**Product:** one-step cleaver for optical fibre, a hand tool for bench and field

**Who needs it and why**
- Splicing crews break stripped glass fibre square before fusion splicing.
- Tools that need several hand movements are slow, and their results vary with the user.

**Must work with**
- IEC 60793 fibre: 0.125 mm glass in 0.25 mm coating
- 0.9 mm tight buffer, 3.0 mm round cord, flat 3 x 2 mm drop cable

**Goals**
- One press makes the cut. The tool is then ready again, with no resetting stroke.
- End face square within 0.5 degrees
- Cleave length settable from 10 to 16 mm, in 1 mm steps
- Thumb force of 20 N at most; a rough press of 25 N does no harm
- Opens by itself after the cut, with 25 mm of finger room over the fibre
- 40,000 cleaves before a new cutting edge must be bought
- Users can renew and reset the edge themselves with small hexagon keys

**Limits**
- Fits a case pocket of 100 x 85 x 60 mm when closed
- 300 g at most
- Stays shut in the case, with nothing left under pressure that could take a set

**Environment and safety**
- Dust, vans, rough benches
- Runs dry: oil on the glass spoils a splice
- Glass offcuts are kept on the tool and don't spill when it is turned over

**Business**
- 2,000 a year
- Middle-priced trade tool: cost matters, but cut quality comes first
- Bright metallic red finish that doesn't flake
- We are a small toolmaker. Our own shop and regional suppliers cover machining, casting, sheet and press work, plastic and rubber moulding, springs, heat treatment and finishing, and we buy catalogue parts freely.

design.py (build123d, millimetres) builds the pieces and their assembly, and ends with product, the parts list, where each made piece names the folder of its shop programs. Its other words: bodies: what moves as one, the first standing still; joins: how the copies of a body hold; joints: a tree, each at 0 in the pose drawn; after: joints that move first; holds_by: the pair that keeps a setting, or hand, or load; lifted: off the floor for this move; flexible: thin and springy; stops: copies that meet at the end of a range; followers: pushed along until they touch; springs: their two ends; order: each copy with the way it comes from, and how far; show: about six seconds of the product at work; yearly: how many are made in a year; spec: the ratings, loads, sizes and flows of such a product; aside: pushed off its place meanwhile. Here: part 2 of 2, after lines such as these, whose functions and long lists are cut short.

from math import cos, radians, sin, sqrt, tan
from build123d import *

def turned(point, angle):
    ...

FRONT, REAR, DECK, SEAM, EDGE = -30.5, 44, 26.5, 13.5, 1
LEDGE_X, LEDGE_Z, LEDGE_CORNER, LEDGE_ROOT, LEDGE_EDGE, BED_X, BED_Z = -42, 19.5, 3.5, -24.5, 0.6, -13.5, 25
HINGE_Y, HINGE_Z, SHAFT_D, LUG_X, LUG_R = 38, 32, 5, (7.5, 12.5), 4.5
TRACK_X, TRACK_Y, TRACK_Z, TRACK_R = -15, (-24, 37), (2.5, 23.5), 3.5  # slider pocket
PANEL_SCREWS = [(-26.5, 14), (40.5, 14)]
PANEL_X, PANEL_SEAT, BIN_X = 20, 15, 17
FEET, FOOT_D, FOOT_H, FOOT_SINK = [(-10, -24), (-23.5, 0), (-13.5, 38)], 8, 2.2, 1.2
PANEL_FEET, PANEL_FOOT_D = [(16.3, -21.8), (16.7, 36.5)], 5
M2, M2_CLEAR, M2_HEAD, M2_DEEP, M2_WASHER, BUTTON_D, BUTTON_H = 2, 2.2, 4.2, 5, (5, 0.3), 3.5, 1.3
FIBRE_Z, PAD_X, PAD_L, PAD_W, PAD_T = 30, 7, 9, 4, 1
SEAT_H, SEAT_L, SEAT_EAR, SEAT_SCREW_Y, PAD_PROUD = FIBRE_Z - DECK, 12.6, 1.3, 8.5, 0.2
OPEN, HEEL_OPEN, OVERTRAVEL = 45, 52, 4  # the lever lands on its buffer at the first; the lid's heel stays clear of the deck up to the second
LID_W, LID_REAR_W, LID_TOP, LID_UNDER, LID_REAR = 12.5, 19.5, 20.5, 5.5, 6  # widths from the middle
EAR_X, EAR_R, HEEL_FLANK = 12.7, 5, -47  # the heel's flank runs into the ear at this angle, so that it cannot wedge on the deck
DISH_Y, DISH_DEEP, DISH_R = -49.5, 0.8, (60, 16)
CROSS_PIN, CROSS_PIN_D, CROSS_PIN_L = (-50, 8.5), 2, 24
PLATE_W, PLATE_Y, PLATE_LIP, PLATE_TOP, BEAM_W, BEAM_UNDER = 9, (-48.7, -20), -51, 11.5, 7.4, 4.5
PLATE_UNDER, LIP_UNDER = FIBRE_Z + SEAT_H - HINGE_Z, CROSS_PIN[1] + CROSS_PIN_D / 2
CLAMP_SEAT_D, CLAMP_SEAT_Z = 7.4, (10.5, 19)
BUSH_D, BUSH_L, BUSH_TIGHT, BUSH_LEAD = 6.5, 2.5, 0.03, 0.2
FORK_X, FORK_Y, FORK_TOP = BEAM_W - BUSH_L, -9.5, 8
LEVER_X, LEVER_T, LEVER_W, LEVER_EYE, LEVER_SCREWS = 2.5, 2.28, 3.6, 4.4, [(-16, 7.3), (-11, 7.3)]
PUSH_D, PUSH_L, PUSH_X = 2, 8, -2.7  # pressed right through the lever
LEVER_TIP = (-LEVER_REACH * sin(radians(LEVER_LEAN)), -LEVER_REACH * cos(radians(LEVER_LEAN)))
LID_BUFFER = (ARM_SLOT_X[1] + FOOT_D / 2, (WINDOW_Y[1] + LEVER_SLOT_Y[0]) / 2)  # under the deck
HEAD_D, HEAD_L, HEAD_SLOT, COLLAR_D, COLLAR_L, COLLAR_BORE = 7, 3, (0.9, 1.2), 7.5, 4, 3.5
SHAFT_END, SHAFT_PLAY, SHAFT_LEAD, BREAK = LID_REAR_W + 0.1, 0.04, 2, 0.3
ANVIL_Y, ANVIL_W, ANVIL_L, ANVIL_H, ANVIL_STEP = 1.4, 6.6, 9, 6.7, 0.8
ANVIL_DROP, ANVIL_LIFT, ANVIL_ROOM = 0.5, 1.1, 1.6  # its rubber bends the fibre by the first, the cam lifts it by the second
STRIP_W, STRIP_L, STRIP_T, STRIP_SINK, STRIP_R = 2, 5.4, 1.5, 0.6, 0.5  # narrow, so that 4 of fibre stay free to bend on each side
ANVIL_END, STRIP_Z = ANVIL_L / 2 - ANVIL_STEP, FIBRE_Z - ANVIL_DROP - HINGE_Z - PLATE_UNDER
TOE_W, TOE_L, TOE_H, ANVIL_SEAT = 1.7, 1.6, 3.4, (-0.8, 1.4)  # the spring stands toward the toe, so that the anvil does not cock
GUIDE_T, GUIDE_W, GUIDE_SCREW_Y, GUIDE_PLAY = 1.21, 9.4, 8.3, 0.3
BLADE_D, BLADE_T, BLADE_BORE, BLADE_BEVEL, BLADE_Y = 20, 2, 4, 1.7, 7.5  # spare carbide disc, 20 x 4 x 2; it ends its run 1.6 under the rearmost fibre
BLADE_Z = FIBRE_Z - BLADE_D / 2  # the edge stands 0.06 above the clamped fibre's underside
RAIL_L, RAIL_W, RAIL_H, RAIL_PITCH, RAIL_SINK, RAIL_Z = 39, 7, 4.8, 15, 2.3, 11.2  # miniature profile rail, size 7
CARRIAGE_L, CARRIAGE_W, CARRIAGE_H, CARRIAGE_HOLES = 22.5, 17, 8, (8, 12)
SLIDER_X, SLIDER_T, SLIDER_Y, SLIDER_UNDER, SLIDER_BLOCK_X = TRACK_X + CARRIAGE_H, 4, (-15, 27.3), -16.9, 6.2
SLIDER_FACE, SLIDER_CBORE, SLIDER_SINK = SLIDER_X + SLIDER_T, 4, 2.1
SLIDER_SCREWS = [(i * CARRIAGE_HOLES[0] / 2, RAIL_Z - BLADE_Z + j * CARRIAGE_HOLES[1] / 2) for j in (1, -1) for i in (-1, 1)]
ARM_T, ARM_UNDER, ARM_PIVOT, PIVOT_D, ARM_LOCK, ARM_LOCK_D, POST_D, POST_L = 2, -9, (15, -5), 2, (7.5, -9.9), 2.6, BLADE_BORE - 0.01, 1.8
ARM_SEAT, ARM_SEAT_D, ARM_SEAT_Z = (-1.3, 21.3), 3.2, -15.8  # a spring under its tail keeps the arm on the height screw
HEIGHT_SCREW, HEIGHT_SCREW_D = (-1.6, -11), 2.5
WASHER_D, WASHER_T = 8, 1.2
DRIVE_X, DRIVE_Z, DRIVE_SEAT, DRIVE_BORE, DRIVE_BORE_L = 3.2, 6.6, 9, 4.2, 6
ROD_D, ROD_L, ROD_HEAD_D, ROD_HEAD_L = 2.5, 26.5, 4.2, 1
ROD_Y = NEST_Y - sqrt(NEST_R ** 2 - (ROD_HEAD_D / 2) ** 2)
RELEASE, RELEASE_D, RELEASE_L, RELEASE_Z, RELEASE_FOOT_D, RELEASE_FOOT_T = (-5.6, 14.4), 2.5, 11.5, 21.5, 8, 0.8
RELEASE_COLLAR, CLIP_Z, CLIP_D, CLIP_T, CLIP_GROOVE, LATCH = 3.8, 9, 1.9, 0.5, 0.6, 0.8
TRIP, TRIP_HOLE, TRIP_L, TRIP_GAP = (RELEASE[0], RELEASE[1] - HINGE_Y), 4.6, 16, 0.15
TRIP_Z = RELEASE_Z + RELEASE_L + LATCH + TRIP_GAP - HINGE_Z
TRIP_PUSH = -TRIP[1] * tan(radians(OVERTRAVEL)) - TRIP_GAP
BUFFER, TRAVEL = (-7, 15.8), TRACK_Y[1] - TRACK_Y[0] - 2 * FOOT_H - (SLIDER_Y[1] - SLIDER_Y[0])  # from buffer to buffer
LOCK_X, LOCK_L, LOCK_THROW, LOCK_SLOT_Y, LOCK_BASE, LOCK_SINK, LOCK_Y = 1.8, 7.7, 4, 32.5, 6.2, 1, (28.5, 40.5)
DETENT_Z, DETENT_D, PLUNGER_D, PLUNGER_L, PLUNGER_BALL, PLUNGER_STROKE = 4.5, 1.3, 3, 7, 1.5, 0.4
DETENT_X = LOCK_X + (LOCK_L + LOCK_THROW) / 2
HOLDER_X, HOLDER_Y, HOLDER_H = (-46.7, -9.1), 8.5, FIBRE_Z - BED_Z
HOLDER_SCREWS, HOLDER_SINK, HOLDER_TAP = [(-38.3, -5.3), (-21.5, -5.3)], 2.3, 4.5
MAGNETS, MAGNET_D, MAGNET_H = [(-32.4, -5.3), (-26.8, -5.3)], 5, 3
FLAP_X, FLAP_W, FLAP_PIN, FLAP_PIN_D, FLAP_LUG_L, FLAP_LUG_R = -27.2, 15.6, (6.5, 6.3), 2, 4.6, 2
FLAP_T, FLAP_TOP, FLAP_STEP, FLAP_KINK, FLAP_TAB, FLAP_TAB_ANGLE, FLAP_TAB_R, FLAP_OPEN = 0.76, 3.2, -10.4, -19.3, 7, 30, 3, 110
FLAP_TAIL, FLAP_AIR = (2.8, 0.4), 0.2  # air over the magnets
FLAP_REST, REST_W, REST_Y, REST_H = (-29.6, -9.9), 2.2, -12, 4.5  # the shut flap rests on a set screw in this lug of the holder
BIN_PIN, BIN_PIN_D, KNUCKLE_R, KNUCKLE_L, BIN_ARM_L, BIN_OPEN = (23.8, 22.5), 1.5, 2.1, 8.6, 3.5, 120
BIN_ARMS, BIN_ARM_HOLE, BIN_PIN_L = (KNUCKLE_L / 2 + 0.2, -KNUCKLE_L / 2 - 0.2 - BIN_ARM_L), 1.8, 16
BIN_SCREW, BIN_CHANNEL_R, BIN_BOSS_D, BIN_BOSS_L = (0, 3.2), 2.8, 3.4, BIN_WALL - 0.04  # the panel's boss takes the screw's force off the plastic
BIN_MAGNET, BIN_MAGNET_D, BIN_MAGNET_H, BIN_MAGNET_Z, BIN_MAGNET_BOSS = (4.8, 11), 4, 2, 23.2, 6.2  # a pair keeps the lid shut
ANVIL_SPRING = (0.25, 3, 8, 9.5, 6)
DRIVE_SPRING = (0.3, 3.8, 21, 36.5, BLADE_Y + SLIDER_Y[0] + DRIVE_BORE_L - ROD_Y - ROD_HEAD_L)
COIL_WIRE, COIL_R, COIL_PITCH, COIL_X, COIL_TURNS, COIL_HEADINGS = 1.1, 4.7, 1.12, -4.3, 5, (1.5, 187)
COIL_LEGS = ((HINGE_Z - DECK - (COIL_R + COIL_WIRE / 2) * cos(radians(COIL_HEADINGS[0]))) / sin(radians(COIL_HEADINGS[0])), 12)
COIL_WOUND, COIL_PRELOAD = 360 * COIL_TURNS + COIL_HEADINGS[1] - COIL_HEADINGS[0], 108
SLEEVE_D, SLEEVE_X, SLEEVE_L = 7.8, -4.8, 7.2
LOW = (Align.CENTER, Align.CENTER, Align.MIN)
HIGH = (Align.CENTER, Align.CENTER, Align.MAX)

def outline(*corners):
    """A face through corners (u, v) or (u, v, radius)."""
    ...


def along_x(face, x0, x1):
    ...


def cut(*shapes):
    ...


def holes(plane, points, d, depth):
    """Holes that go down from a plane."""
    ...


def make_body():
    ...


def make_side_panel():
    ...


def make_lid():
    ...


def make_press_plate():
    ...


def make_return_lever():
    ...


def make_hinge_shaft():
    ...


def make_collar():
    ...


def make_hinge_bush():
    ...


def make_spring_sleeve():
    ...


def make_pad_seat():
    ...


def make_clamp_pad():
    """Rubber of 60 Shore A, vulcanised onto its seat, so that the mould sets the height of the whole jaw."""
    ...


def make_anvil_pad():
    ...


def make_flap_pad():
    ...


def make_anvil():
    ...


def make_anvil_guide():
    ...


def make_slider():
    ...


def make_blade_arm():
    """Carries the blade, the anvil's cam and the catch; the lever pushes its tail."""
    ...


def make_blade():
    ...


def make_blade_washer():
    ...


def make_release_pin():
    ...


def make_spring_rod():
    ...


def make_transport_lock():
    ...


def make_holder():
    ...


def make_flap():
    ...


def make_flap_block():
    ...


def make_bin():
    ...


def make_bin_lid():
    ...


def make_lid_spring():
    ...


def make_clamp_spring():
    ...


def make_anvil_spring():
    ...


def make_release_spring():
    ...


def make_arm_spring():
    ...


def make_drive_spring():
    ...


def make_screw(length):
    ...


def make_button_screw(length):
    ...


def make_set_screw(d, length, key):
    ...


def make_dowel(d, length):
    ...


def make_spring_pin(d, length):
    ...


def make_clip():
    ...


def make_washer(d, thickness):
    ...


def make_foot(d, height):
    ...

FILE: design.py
def rail_section(play):
    half = [(RAIL_W / 2 + play, -play), (RAIL_W / 2 + play, 2.2), (2.9 + play, 2.8), (2.9 + play, 3.3), (RAIL_W / 2 + play, 3.8), (RAIL_W / 2 + play, RAIL_H + play)]
    return outline(*half, *[(-u, v) for u, v in half[::-1]])

def make_rail():
    with BuildPart() as rail:
        add(along_x(rail_section(0), -RAIL_L / 2, RAIL_L / 2))
        with Locations((0, 0, RAIL_H)), GridLocations(RAIL_PITCH, 0, 2, 1):
            CounterBoreHole(1.2, M2_HEAD / 2, RAIL_SINK)
    return rail.part


def make_carriage():
    with BuildPart() as carriage:
        with Locations((0, 0, CARRIAGE_H)):
            Box(13.5, CARRIAGE_W, 6.5, align=HIGH)
        with Locations((0, 0, 1.5)):
            Box(CARRIAGE_L, CARRIAGE_W - 0.5, 6.2, align=LOW)
        cut(along_x(rail_section(0.05), -CARRIAGE_L, CARRIAGE_L))
        with Locations((0, 0, CARRIAGE_H)), GridLocations(*CARRIAGE_HOLES, 2, 2):
            Hole(M2 / 2, 2.5)
    return carriage.part


def make_plunger_body():
    with BuildPart() as body:
        Cylinder(PLUNGER_D / 2, PLUNGER_L, align=HIGH)
        chamfer(body.edges().filter_by(GeomType.CIRCLE), 0.25)
        Hole(0.72, 0.09)
        holes(Plane.XY.offset(-0.09), [(0, 0)], PLUNGER_BALL + 0.1, 4.2)
        with Locations((0, 0, -PLUNGER_L)):
            Box(PLUNGER_D, 0.4, 0.5, align=LOW, mode=Mode.SUBTRACT)
    return body.part


def make_plunger_ball():
    with BuildPart() as ball:
        with Locations((0, 0, PLUNGER_STROKE - PLUNGER_BALL / 2)):
            Sphere(PLUNGER_BALL / 2)
    return ball.part


STAND = FOOT_H - FOOT_SINK
BODY = Pos(0, 0, STAND)

HINGE = BODY * Pos(0, HINGE_Y, HINGE_Z)
SLIDER = BODY * Pos(0, BLADE_Y, BLADE_Z)
ANVIL = HINGE * Pos(0, ANVIL_Y - HINGE_Y, PLATE_UNDER)
HOLDER = BODY * Pos(0, 0, BED_Z)
FLAP = HOLDER * Pos(FLAP_X, *FLAP_PIN)
BIN = BODY * Pos(BIN_X, 0, 0)
RAIL = BODY * Pos(TRACK_X, 0, RAIL_Z) * Plane.YZ.location
PIN = BODY * Pos(*RELEASE, RELEASE_Z)
ROD = BODY * Pos(DRIVE_X, ROD_Y, DRIVE_Z) * Rot(-90, 0, 0)

PLUNGER = BODY * Pos(DETENT_X, TRACK_Y[1], DETENT_Z) * Rot(90, 0, 0)
RIGHT, LEFT, DOWN = Rot(0, 90, 0), Rot(0, -90, 0), Rot(0, 180, 0)
COLLAR = HINGE * Pos(-SHAFT_END, 0, 0) * Rot(70, 0, 0) * LEFT
CLAMPS = [BODY * Pos(i * PAD_X, 0, FIBRE_Z) * flip for flip in (Rot(), DOWN) for i in (-1, 1)]

if __name__ == "__main__":
    screw4, screw5, screw6 = (make_screw(length) for length in (4, 5, 6))
    seat, pad, bush, foot, magnet = make_pad_seat(), make_clamp_pad(), make_hinge_bush(), make_foot(FOOT_D, FOOT_H), make_dowel(MAGNET_D, MAGNET_H)
    assembly = Compound(children=[
        BODY * make_body(),  # Body-1
        BODY * make_side_panel(),  # Side panel-1
        HINGE * make_lid(),  # Lid-1
        HINGE * make_press_plate(),  # Press plate-1
        HINGE * Pos(LEVER_X, 0, 0) * make_return_lever(),  # Return lever-1
        HINGE * Pos(PUSH_X, *LEVER_TIP) * RIGHT * make_dowel(PUSH_D, PUSH_L),  # Push pin-1
        HINGE * Pos(SHAFT_END, 0, 0) * Rot(-65, 0, 0) * RIGHT * make_hinge_shaft(),  # Hinge shaft-1
        COLLAR * make_collar(),  # Collar-1
        COLLAR * Pos((COLLAR_BORE - SHAFT_PLAY) / 2 + 2, 0, COLLAR_L / 2) * RIGHT * make_set_screw(M2, 2, 0.9),  # Collar screw-1
        *[HINGE * Pos(x, 0, 0) * RIGHT * bush for x in (-BEAM_W, FORK_X, -EAR_X - BUSH_L, EAR_X)],  # Hinge bush
        HINGE * make_lid_spring(),  # Lid spring-1
        HINGE * Pos(SLEEVE_X, 0, 0) * RIGHT * make_spring_sleeve(),  # Spring sleeve-1
        HINGE * Pos(0, -HINGE_Y, CLAMP_SEAT_Z[0]) * make_clamp_spring(),  # Clamp spring-1
        HINGE * Pos(CROSS_PIN_L / 2, *CROSS_PIN) * LEFT * make_dowel(CROSS_PIN_D, CROSS_PIN_L),  # Cross pin-1
        HINGE * Pos(*TRIP, TRIP_Z) * make_dowel(RELEASE_D, TRIP_L),  # Trip rod-1
        *[place * Pos(0, 0, -SEAT_H) * seat for place in CLAMPS],  # Pad seat
        *[place * Pos(0, 0, -PAD_T) * pad for place in CLAMPS],  # Clamp pad
        *[place * Pos(0, j * SEAT_SCREW_Y, SEAT_EAR - SEAT_H) * screw4 for place in CLAMPS for j in (-1, 1)],  # Seat screw
        ANVIL * make_anvil(),  # Anvil-1
        ANVIL * Pos(0, STRIP_L / 2 - ANVIL_END, STRIP_Z) * make_anvil_pad(),  # Anvil pad-1
        ANVIL * Pos(*ANVIL_SEAT, ANVIL_H + ANVIL_ROOM - ANVIL_SPRING[4]) * make_anvil_spring(),  # Anvil spring-1
        ANVIL * Pos(0, 0, -GUIDE_T) * make_anvil_guide(),  # Anvil guide-1
        *[ANVIL * Pos(0, j * GUIDE_SCREW_Y, -GUIDE_T) * DOWN * make_button_screw(4) for j in (-1, 1)],  # Guide screw
        *[HINGE * Pos(LEVER_X + LEVER_T, *p) * RIGHT * screw6 for p in LEVER_SCREWS],  # Lever screw
        RAIL * make_rail(),  # Rail-1
        RAIL * Pos(BLADE_Y, 0, 0) * make_carriage(),  # Carriage-1
        *[RAIL * Pos(i * RAIL_PITCH / 2, 0, RAIL_H - RAIL_SINK) * screw6 for i in (-1, 1)],  # Rail screw
        SLIDER * make_slider(),  # Slider-1
        *[SLIDER * Pos(SLIDER_FACE - SLIDER_SINK, *p) * RIGHT * screw4 for p in SLIDER_SCREWS[:2]],  # Upper slider screw
        *[SLIDER * Pos(SLIDER_FACE, *p) * RIGHT * screw6 for p in SLIDER_SCREWS[2:]],  # Lower slider screw
        SLIDER * Pos(-BLADE_T / 2, 0, 0) * make_blade_arm(),  # Blade arm-1
        SLIDER * Pos(SLIDER_X, *ARM_PIVOT) * RIGHT * make_dowel(PIVOT_D, 6),  # Arm pivot-1
        SLIDER * Pos(-BLADE_T / 2, *ARM_LOCK) * RIGHT * screw5,  # Arm lock screw-1
        SLIDER * Pos(*ARM_SEAT, ARM_SEAT_Z) * make_arm_spring(),  # Arm spring-1
        SLIDER * Pos(*HEIGHT_SCREW, ARM_UNDER - 6) * DOWN * make_set_screw(HEIGHT_SCREW_D, 6, 1.3),  # Height screw-1
        SLIDER * RIGHT * make_blade(),  # Blade-1
        SLIDER * Pos(BLADE_T / 2, 0, 0) * RIGHT * make_blade_washer(),  # Blade washer-1
        SLIDER * Pos(BLADE_T / 2 + WASHER_T, 0, 0) * RIGHT * screw5,  # Blade screw-1
        ROD * make_spring_rod(),  # Spring rod-1
        ROD * Pos(0, 0, ROD_HEAD_L) * make_drive_spring(),  # Drive spring-1
        *[BODY * Pos(BUFFER[0], y, BUFFER[1]) * Rot(a, 0, 0) * foot for y, a in zip(TRACK_Y, (90, -90))],  # Buffer
        BODY * Pos(*LID_BUFFER, TRACK_Z[1]) * foot,  # Lid buffer-1
        PIN * make_release_pin(),  # Release pin-1
        BODY * Pos(*RELEASE, DECK) * make_release_spring(),  # Release spring-1
        PIN * Pos(0, 0, CLIP_Z) * make_clip(),  # Release clip-1
        BODY * Pos(LOCK_X, 0, 0) * make_transport_lock(),  # Transport lock-1
        PLUNGER * make_plunger_body(),  # Plunger body-1
        PLUNGER * make_plunger_ball(),  # Plunger ball-1
        HOLDER * make_holder(),  # Holder-1
        *[HOLDER * Pos(*p, HOLDER_H - HOLDER_SINK) * screw6 for p in HOLDER_SCREWS],  # Holder screw
        *[HOLDER * Pos(*p, HOLDER_H - MAGNET_H) * magnet for p in MAGNETS],  # Magnet
        HOLDER * Pos(*FLAP_REST, HOLDER_H + FLAP_AIR) * make_set_screw(M2, 4, 0.9),  # Flap stop-1
        FLAP * make_flap(),  # Flap-1
        FLAP * make_flap_block(),  # Flap block-1
        HOLDER * Pos(FLAP_X, 0, HOLDER_H) * make_flap_pad(),  # Flap pad-1
        FLAP * Pos(-12, 0, 0) * RIGHT * make_dowel(FLAP_PIN_D, 24),  # Flap pin-1
        *[BODY * Pos(PANEL_SEAT, *p) * RIGHT * screw6 for p in PANEL_SCREWS],  # Panel screw
        BIN * make_bin(),  # Bin-1
        BIN * make_bin_lid(),  # Bin lid-1
        BIN * Pos(BIN_PIN[0], BIN_PIN_L / 2, BIN_PIN[1]) * Rot(90, 0, 0) * make_spring_pin(BIN_PIN_D, BIN_PIN_L),  # Bin pin-1
        *[BIN * Pos(*BIN_MAGNET, z) * make_dowel(BIN_MAGNET_D, BIN_MAGNET_H) for z in (BIN_MAGNET_Z - 0.1 - BIN_MAGNET_H, BIN_MAGNET_Z)],  # Bin magnet
        BIN * Pos(BIN_BOSS_L, *BIN_SCREW) * RIGHT * make_washer(*M2_WASHER),  # Bin washer-1
        BIN * Pos(BIN_BOSS_L + M2_WASHER[1], *BIN_SCREW) * RIGHT * screw5,  # Bin screw-1
        *[BODY * Pos(*p, FOOT_SINK) * foot for p in FEET],  # Foot
        *[BODY * Pos(*p) * make_foot(PANEL_FOOT_D, STAND) for p in PANEL_FEET],  # Panel foot
    ])


def at(place, *offset):
    return list((place * Pos(*offset)).position)


def copies(name, *numbers):
    return [f"{name}-{n}" for n in numbers]


def made(name, material, finish, **more):
    return {name: {"folder": name.lower().replace(" ", "_"), "material": material, "finish": finish, **more}}


def tapped(points, d=M2, pitch=0.4):
    return [{"male": False, "d": d, "pitch": pitch, "from": list(a), "to": list(b)} for a, b in points]


ALUMINIUM, STAINLESS, HARD, RED, BLACK = "aluminium 6061-T6", "stainless steel 303", "stainless steel 420", "#d8232e anodised aluminium", "#202228 anodised aluminium"
GUIDEWAY = {"bought": "profile rail and carriage miniature 7, standard, 39 long, 0.98 kN", "material": "bearing steel", "finish": "ground steel"}
DETENT = {"bought": "ball plunger M3 x 7, slot, steel, 1.5 to 3 N", "finish": "blackened steel"}
SCREWS = {"Seat": 4, "Lever": 6, "Rail": 6, "Upper slider": 4, "Lower slider": 6, "Arm lock": 5, "Blade": 5, "Holder": 6, "Panel": 6, "Bin": 5}
X, Y, Z, NX, NY, NZ = [1, 0, 0], [0, 1, 0], [0, 0, 1], [-1, 0, 0], [0, -1, 0], [0, 0, -1]


def put(names, way, travel):
    return {"put": names if isinstance(names, list) else [names], "from": way, "travel": travel}


product = {
    "name": "One-step optical fibre cleaver",
    "yearly": 2000,
    "pieces": {
        **made("Body", ALUMINIUM, RED), **made("Side panel", ALUMINIUM, RED), **made("Lid", ALUMINIUM, RED),
        **made("Press plate", ALUMINIUM, BLACK), **made("Slider", ALUMINIUM, BLACK), **made("Holder", ALUMINIUM, BLACK), **made("Flap block", ALUMINIUM, BLACK),
        **made("Return lever", "stainless spring steel 301", "stainless steel"), **made("Anvil", HARD, "stainless steel"),
        **made("Blade arm", HARD, "stainless steel"), **made("Release pin", HARD, "stainless steel"),
        **made("Hinge shaft", STAINLESS, "stainless steel"), **made("Collar", STAINLESS, "stainless steel"), **made("Pad seat", STAINLESS, "stainless steel"),
        **made("Blade washer", STAINLESS, "stainless steel"), **made("Spring rod", "stainless steel 304", "stainless steel"),
        **made("Anvil guide", "stainless steel 304", "stainless steel"), **made("Flap", "stainless steel 430", "stainless steel"),
        **made("Hinge bush", "brass C360", "brass"), **made("Spring sleeve", "brass C360", "brass"),
        **made("Transport lock", "free-cutting steel 11SMnPb30", "nickel"),
        **made("Clamp pad", "rubber NBR", "black rubber"), **made("Anvil pad", "rubber NBR", "black rubber"), **made("Flap pad", "rubber NBR", "black rubber"),
        **made("Bin", "ABS", "#34363e plastic"), **made("Bin lid", "ABS", "#34363e plastic"),
        **made("Lid spring", "spring steel", "steel", flexible=True), **made("Clamp spring", "spring steel", "steel"), **made("Anvil spring", "spring steel", "steel"),
        **made("Release spring", "spring steel", "steel"), **made("Drive spring", "spring steel", "steel"), **made("Arm spring", "spring steel", "steel"),
        **{f"{name} screw": {"bought": f"ISO4762 M2x{length}", "finish": "stainless steel"} for name, length in SCREWS.items()},
        "Guide screw": {"bought": "button head socket screw M2 x 4, A2, head 3.5 x 1.3", "material": "stainless steel", "finish": "stainless steel", "grams": 0.14,
                        "threads": [{"male": True, "d": M2, "pitch": 0.4, "from": [0, 0, 0], "to": [0, 0, -4]}]},
        "Collar screw": {"bought": "ISO4026 M2x2", "finish": "stainless steel"}, "Height screw": {"bought": "ISO4026 M2.5x6"},
        "Flap stop": {"bought": "ISO4026 M2x4", "finish": "stainless steel"},
        "Cross pin": {"bought": "ISO2338 2x24"}, "Flap pin": {"bought": "ISO2338 2x24"}, "Trip rod": {"bought": "ISO2338 2.5x16"},
        "Push pin": {"bought": "hardened dowel pin 2 m6 x 8, steel, ISO 8734", "material": "hardened steel, 60 HRC", "finish": "ground steel", "grams": 0.2},
        "Arm pivot": {"bought": "ISO2338 2x6"}, "Release clip": {"bought": "DIN6799 1.9"},
        "Bin pin": {"bought": "coiled spring pin ISO 8751 1.5 x 16, light duty, 0.8 kN", "material": "spring steel", "finish": "oiled spring steel", "grams": 0.09, "flexible": True},
        "Magnet": {"bought": "MAGNET 5x3"}, "Bin magnet": {"bought": "MAGNET 4x2"}, "Bin washer": {"bought": "ISO7089 M2", "finish": "stainless steel"},
        **{name: {"bought": "FOOT 8x2.2"} for name in ("Foot", "Buffer", "Lid buffer")}, "Panel foot": {"bought": "FOOT 5x1"},
        "Blade": {"bought": "fibre cleaver disc blade 20 x 4 x 2, 24 positions", "material": "tungsten carbide", "finish": "ground steel", "grams": 7.5},
        "Rail": {**GUIDEWAY, "grams": 8},
        "Carriage": {**GUIDEWAY, "grams": 10, "threads": tapped([((y, z + BLADE_Z - RAIL_Z, CARRIAGE_H), (y, z + BLADE_Z - RAIL_Z, CARRIAGE_H - 2.5)) for y, z in SLIDER_SCREWS])},
        "Plunger body": {**DETENT, "material": "mild steel", "grams": 0.3, "threads": [{"male": True, "d": PLUNGER_D, "pitch": 0.5, "from": [0, 0, -PLUNGER_L], "to": [0, 0, 0]}]},
        "Plunger ball": {**DETENT, "material": "hardened steel", "grams": 0.02},
    },
    "bodies": {
        "frame": ["Body-1"],
        "plate": ["Press plate-1", "Clamp spring-1", "Anvil spring-1", "Return lever-1", "Push pin-1", "Anvil guide-1", *copies("Hinge bush", 1, 2), *copies("Pad seat", 3, 4), *copies("Clamp pad", 3, 4),
                  *copies("Seat screw", 5, 6, 7, 8), *copies("Guide screw", 1, 2), *copies("Lever screw", 1, 2)],
        "lid": ["Lid-1", "Cross pin-1", "Trip rod-1", *copies("Hinge bush", 3, 4)],
        "anvil": ["Anvil-1", "Anvil pad-1"],
        "slider": ["Slider-1", "Carriage-1", "Blade arm-1", "Arm pivot-1", "Arm lock screw-1", "Arm spring-1", "Height screw-1", "Blade washer-1", "Blade screw-1",
                   *copies("Upper slider screw", 1, 2), *copies("Lower slider screw", 1, 2)],
        "disc": ["Blade-1"],
        "release": ["Release pin-1", "Release clip-1"],
        "lock": ["Transport lock-1"],
        "ball": ["Plunger ball-1"],
        "flap": ["Flap-1", "Flap block-1", "Flap pad-1"],
        "bin lid": ["Bin lid-1", "Bin magnet-2"],
    },
    "joins": [  # the rail, slider, lever, guide and collar screws, the flap's stop and the plunger are also set with weak thread locker
        *[[f"Clamp pad-{n}", f"Pad seat-{n}", "overmould"] for n in (1, 2, 3, 4)], ["Anvil pad-1", "Anvil-1", "glue"],
        *[[f"Hinge bush-{n}", "Press plate-1" if n < 3 else "Lid-1", "press"] for n in (1, 2, 3, 4)],
        *[[f"Magnet-{n}", "Holder-1", "glue"] for n in (1, 2)], *[[f"Foot-{n}", "Body-1", "glue"] for n in (1, 2, 3)],
        *[[f"Panel foot-{n}", "Side panel-1", "glue"] for n in (1, 2)], ["Bin magnet-1", "Bin-1", "glue"], ["Bin magnet-2", "Bin lid-1", "glue"],
        *[[name, "Body-1", "glue"] for name in ("Buffer-1", "Buffer-2", "Lid buffer-1")], ["Flap block-1", "Flap-1", "glue"], ["Flap pad-1", "Flap block-1", "glue"],
        ["Cross pin-1", "Lid-1", "press"], ["Trip rod-1", "Lid-1", "press"], ["Arm pivot-1", "Slider-1", "press"],
        ["Push pin-1", "Return lever-1", "press"], ["Flap pin-1", "Holder-1", "press"], ["Bin pin-1", "Bin-1", "press"],
    ],
    "joints": [
        {"name": "lock", "type": "slide", "on": "frame", "moves": "lock", "at": at(PLUNGER), "axis": X, "range": [0, LOCK_THROW], "holds_by": ["Plunger ball-1", "Transport lock-1"], "lifted": True},
        {"name": "detent", "type": "slide", "on": "frame", "moves": "ball", "at": at(PLUNGER), "axis": Y, "range": [0, PLUNGER_STROKE]},
        {"name": "open", "type": "hinge", "on": "frame", "moves": "plate", "at": at(HINGE), "axis": NX, "range": [0, OPEN], "after": {"lock": LOCK_THROW}},
        {"name": "press", "type": "hinge", "on": "plate", "moves": "lid", "at": at(HINGE), "axis": X, "range": [0, OVERTRAVEL]},
        {"name": "blade", "type": "slide", "on": "frame", "moves": "slider", "at": at(RAIL), "axis": NY, "range": [0, TRAVEL]},
        {"name": "index", "type": "hinge", "on": "slider", "moves": "disc", "at": at(SLIDER), "axis": X, "holds_by": ["Blade washer-1", "Blade-1"]},
        {"name": "release", "type": "slide", "on": "frame", "moves": "release", "at": at(PIN), "axis": Z, "range": [LATCH - TRIP_PUSH, LATCH]},
        {"name": "anvil", "type": "slide", "on": "plate", "moves": "anvil", "at": at(ANVIL), "axis": Z, "range": [0, ANVIL_ROOM]},
        {"name": "flap", "type": "hinge", "on": "frame", "moves": "flap", "at": at(FLAP), "axis": NX, "range": [0, FLAP_OPEN], "holds_by": "hand"},  # the magnets hold it shut, its weight open
        {"name": "bin", "type": "hinge", "on": "frame", "moves": "bin lid", "at": at(BIN, BIN_PIN[0], 0, BIN_PIN[1]), "axis": Y, "range": [0, BIN_OPEN], "holds_by": "hand"},  # the magnets hold it shut with 3 N
    ],

    "stops": [
        {"joint": "open", "at": 0, "between": ["Clamp pad-3", "Clamp pad-1"]}, {"joint": "open", "at": OPEN, "between": ["Return lever-1", "Lid buffer-1"]},
        {"joint": "press", "at": 0, "between": ["Cross pin-1", "Press plate-1"]}, {"joint": "press", "at": OVERTRAVEL, "between": ["Lid-1", "Press plate-1"]},
        {"joint": "blade", "at": 0, "between": ["Slider-1", "Buffer-2"]}, {"joint": "blade", "at": TRAVEL, "between": ["Slider-1", "Buffer-1"]},
        {"joint": "release", "at": LATCH, "between": ["Release pin-1", "Body-1"]},
        {"joint": "anvil", "at": 0, "between": ["Anvil-1", "Anvil guide-1"]}, {"joint": "anvil", "at": ANVIL_ROOM, "between": ["Anvil-1", "Press plate-1"]},
        {"joint": "lock", "at": 0, "between": ["Transport lock-1", "Body-1"]}, {"joint": "lock", "at": LOCK_THROW, "between": ["Transport lock-1", "Side panel-1"]},
        {"joint": "flap", "at": 0, "between": ["Flap-1", "Flap stop-1"]}, {"joint": "flap", "at": FLAP_OPEN, "between": ["Flap-1", "Holder-1"]},
        {"joint": "bin", "at": 0, "between": ["Bin lid-1", "Bin-1"]}, {"joint": "bin", "at": BIN_OPEN, "between": ["Bin lid-1", "Bin-1"]},
    ],
    "followers": [
        {"joint": "detent", "between": ["Plunger ball-1", "Transport lock-1"], "toward": -1},
        {"joint": "blade", "between": ["Blade arm-1", "Release pin-1", "Push pin-1"], "toward": -1},
        {"joint": "release", "between": ["Release pin-1", "Blade arm-1", "Trip rod-1"], "toward": 1},
        {"joint": "anvil", "between": ["Anvil-1", "Blade arm-1"], "toward": -1},
    ],

    "springs": [
        {"copy": "Lid spring-1", "from": ["frame", at(HINGE, COIL_X, *turned((-COIL_LEGS[0], -COIL_R), COIL_HEADINGS[0]))],
         "to": ["plate", at(HINGE, COIL_X + COIL_PITCH * COIL_WOUND / 360, *turned((COIL_LEGS[1], -COIL_R), COIL_HEADINGS[1]))]},
        {"copy": "Clamp spring-1", "from": ["plate", at(HINGE, 0, -HINGE_Y, CLAMP_SEAT_Z[0])], "to": ["lid", at(HINGE, 0, -HINGE_Y, CLAMP_SEAT_Z[1])]},
        {"copy": "Anvil spring-1", "from": ["anvil", at(ANVIL, *ANVIL_SEAT, ANVIL_H + ANVIL_ROOM - ANVIL_SPRING[4])], "to": ["plate", at(ANVIL, *ANVIL_SEAT, ANVIL_H + ANVIL_ROOM)]},
        {"copy": "Release spring-1", "from": ["frame", at(BODY, *RELEASE, DECK)], "to": ["release", at(PIN, 0, 0, CLIP_Z)]},
        {"copy": "Drive spring-1", "from": ["frame", at(ROD, 0, 0, ROD_HEAD_L)], "to": ["slider", at(ROD, 0, 0, ROD_HEAD_L + DRIVE_SPRING[4])]},
    ],
    "order": [
        {"put": ["Body-1"]},
        {"put": ["Release pin-1"], "path": [[0, 0, -11], [35, 0, 0]]}, put("Release spring-1", Z, 15), put("Release clip-1", NX, 10),
        put(["Buffer-1", "Lid buffer-1"], X, 25), put(["Rail-1", "Carriage-1"], X, 35),
        put("Rail screw-1", X, 35), {**put("Rail screw-2", X, 35), "aside": {"Carriage-1": [0, -13.5, 0]}},
        {"group": "slider", "steps": [{"put": ["Slider-1"]}, put("Arm pivot-1", X, 15), put("Height screw-1", NZ, 10), put("Arm spring-1", Z, 20),
                                      put("Drive spring-1", NY, 10), put("Spring rod-1", NY, 30)]},
        {"put": ["@slider"], "path": [[0, 1.4, 0], [30, 0, 0]]}, put("Buffer-2", X, 25),
        put([*copies("Upper slider screw", 1, 2), *copies("Lower slider screw", 1, 2)], X, 25),
        {"put": ["Blade arm-1"], "path": [[2.3, 0, 0], [0, 0, 25]]}, put("Arm lock screw-1", X, 25),  # while a finger holds the release pin down
        {"put": ["Blade-1"], "path": [[2.5, 0, 0], [0, -3, 1], [0, 0, 25]]}, put("Blade washer-1", Z, 20), put("Blade screw-1", X, 20),
        *[{"group": f"jaw {n}", "steps": [{"put": [f"Pad seat-{n}"]}, put(f"Clamp pad-{n}", Z if n < 3 else NZ, 8)]} for n in (1, 2, 3, 4)],
        put("@jaw 1", Z, 10), put("@jaw 2", Z, 10), put(copies("Seat screw", 1, 2, 3, 4), Z, 10),
        {"group": "lever", "steps": [{"put": ["Return lever-1"]}, put("Push pin-1", NX, 8)]},
        {"group": "plate", "steps": [{"put": ["Press plate-1"]}, put("Hinge bush-1", NX, 5), put("Hinge bush-2", X, 5), put("Anvil spring-1", NZ, 10), put("Anvil-1", NZ, 10),
                                     put("Anvil guide-1", NZ, 10), put(copies("Guide screw", 1, 2), NZ, 10), put("Anvil pad-1", NZ, 8),
                                     put("@jaw 3", NZ, 10), put("@jaw 4", NZ, 10), put(copies("Seat screw", 5, 6, 7, 8), NZ, 10),
                                     put("@lever", NZ, 20), put(copies("Lever screw", 1, 2), X, 15)]},  # tightened with a gauge pin through bushes and eye
        {"group": "coil", "steps": [{"put": ["Lid spring-1"]}, put("Spring sleeve-1", NX, 10)]},
        put("@plate", Z, 35), put("@coil", Y, 20), put("Clamp spring-1", Z, 10),  # a clip keeps the coil wound until the shaft is in
        {"group": "lid", "steps": [{"put": ["Lid-1"]}, put("Hinge bush-3", X, 5), put("Hinge bush-4", NX, 5), put("Trip rod-1", NZ, 12)]},
        put("@lid", Z, 30), put("Hinge shaft-1", X, 50), put("Collar-1", NX, 8), put("Collar screw-1", [0, -sin(radians(70)), cos(radians(70))], 8), put("Cross pin-1", X, 30),
        put("Transport lock-1", X, 20), put(["Plunger body-1", "Plunger ball-1"], Y, 10),
        {"group": "holder", "steps": [{"put": ["Holder-1"]}, put(copies("Magnet", 1, 2), Z, 5), put("Flap stop-1", Z, 6)]},  # the stop is set once the flap is on
        put("@holder", NX, 40), put(copies("Holder screw", 1, 2), Z, 10),
        {"group": "flap", "steps": [{"put": ["Flap-1"]}, put("Flap block-1", NZ, 8), put("Flap pad-1", NZ, 5)]},
        put("@flap", Z, 10), put("Flap pin-1", NX, 35),
        put("Side panel-1", X, 15), put(copies("Panel screw", 1, 2), X, 15), put([*copies("Foot", 1, 2, 3), *copies("Panel foot", 1, 2)], NZ, 5),
        {"group": "bin lid", "steps": [{"put": ["Bin lid-1"]}, put("Bin magnet-2", NZ, 5)]},
        {"group": "bin", "steps": [{"put": ["Bin-1"]}, put("Bin magnet-1", Z, 8), put("@bin lid", Z, 10), put("Bin pin-1", NY, 30)]},
        put("@bin", X, 10), put("Bin washer-1", X, 25), put("Bin screw-1", X, 30),
    ],
    "show": [
        {"move": {"lock": LOCK_THROW}, "seconds": 0.4}, {"move": {"open": OPEN}, "seconds": 1.2}, {"move": {"flap": FLAP_OPEN, "bin": BIN_OPEN}, "seconds": 0.9},
        {"move": {"flap": 0}, "seconds": 0.7}, {"move": {"open": 0}, "seconds": 1.2}, {"move": {"press": OVERTRAVEL}, "seconds": 0.5},
        {"move": {"press": 0}, "seconds": 0.3}, {"move": {"open": OPEN, "bin": 0}, "seconds": 1},
    ],
    "spec": {"size": [90, 76, 53], "grams": 220, "watts": 0, "loads": [{"on": "Lid-1", "newtons": 25, "way": NZ, "at": at(HINGE, 0, DISH_Y, LID_TOP - DISH_DEEP)}]},
}
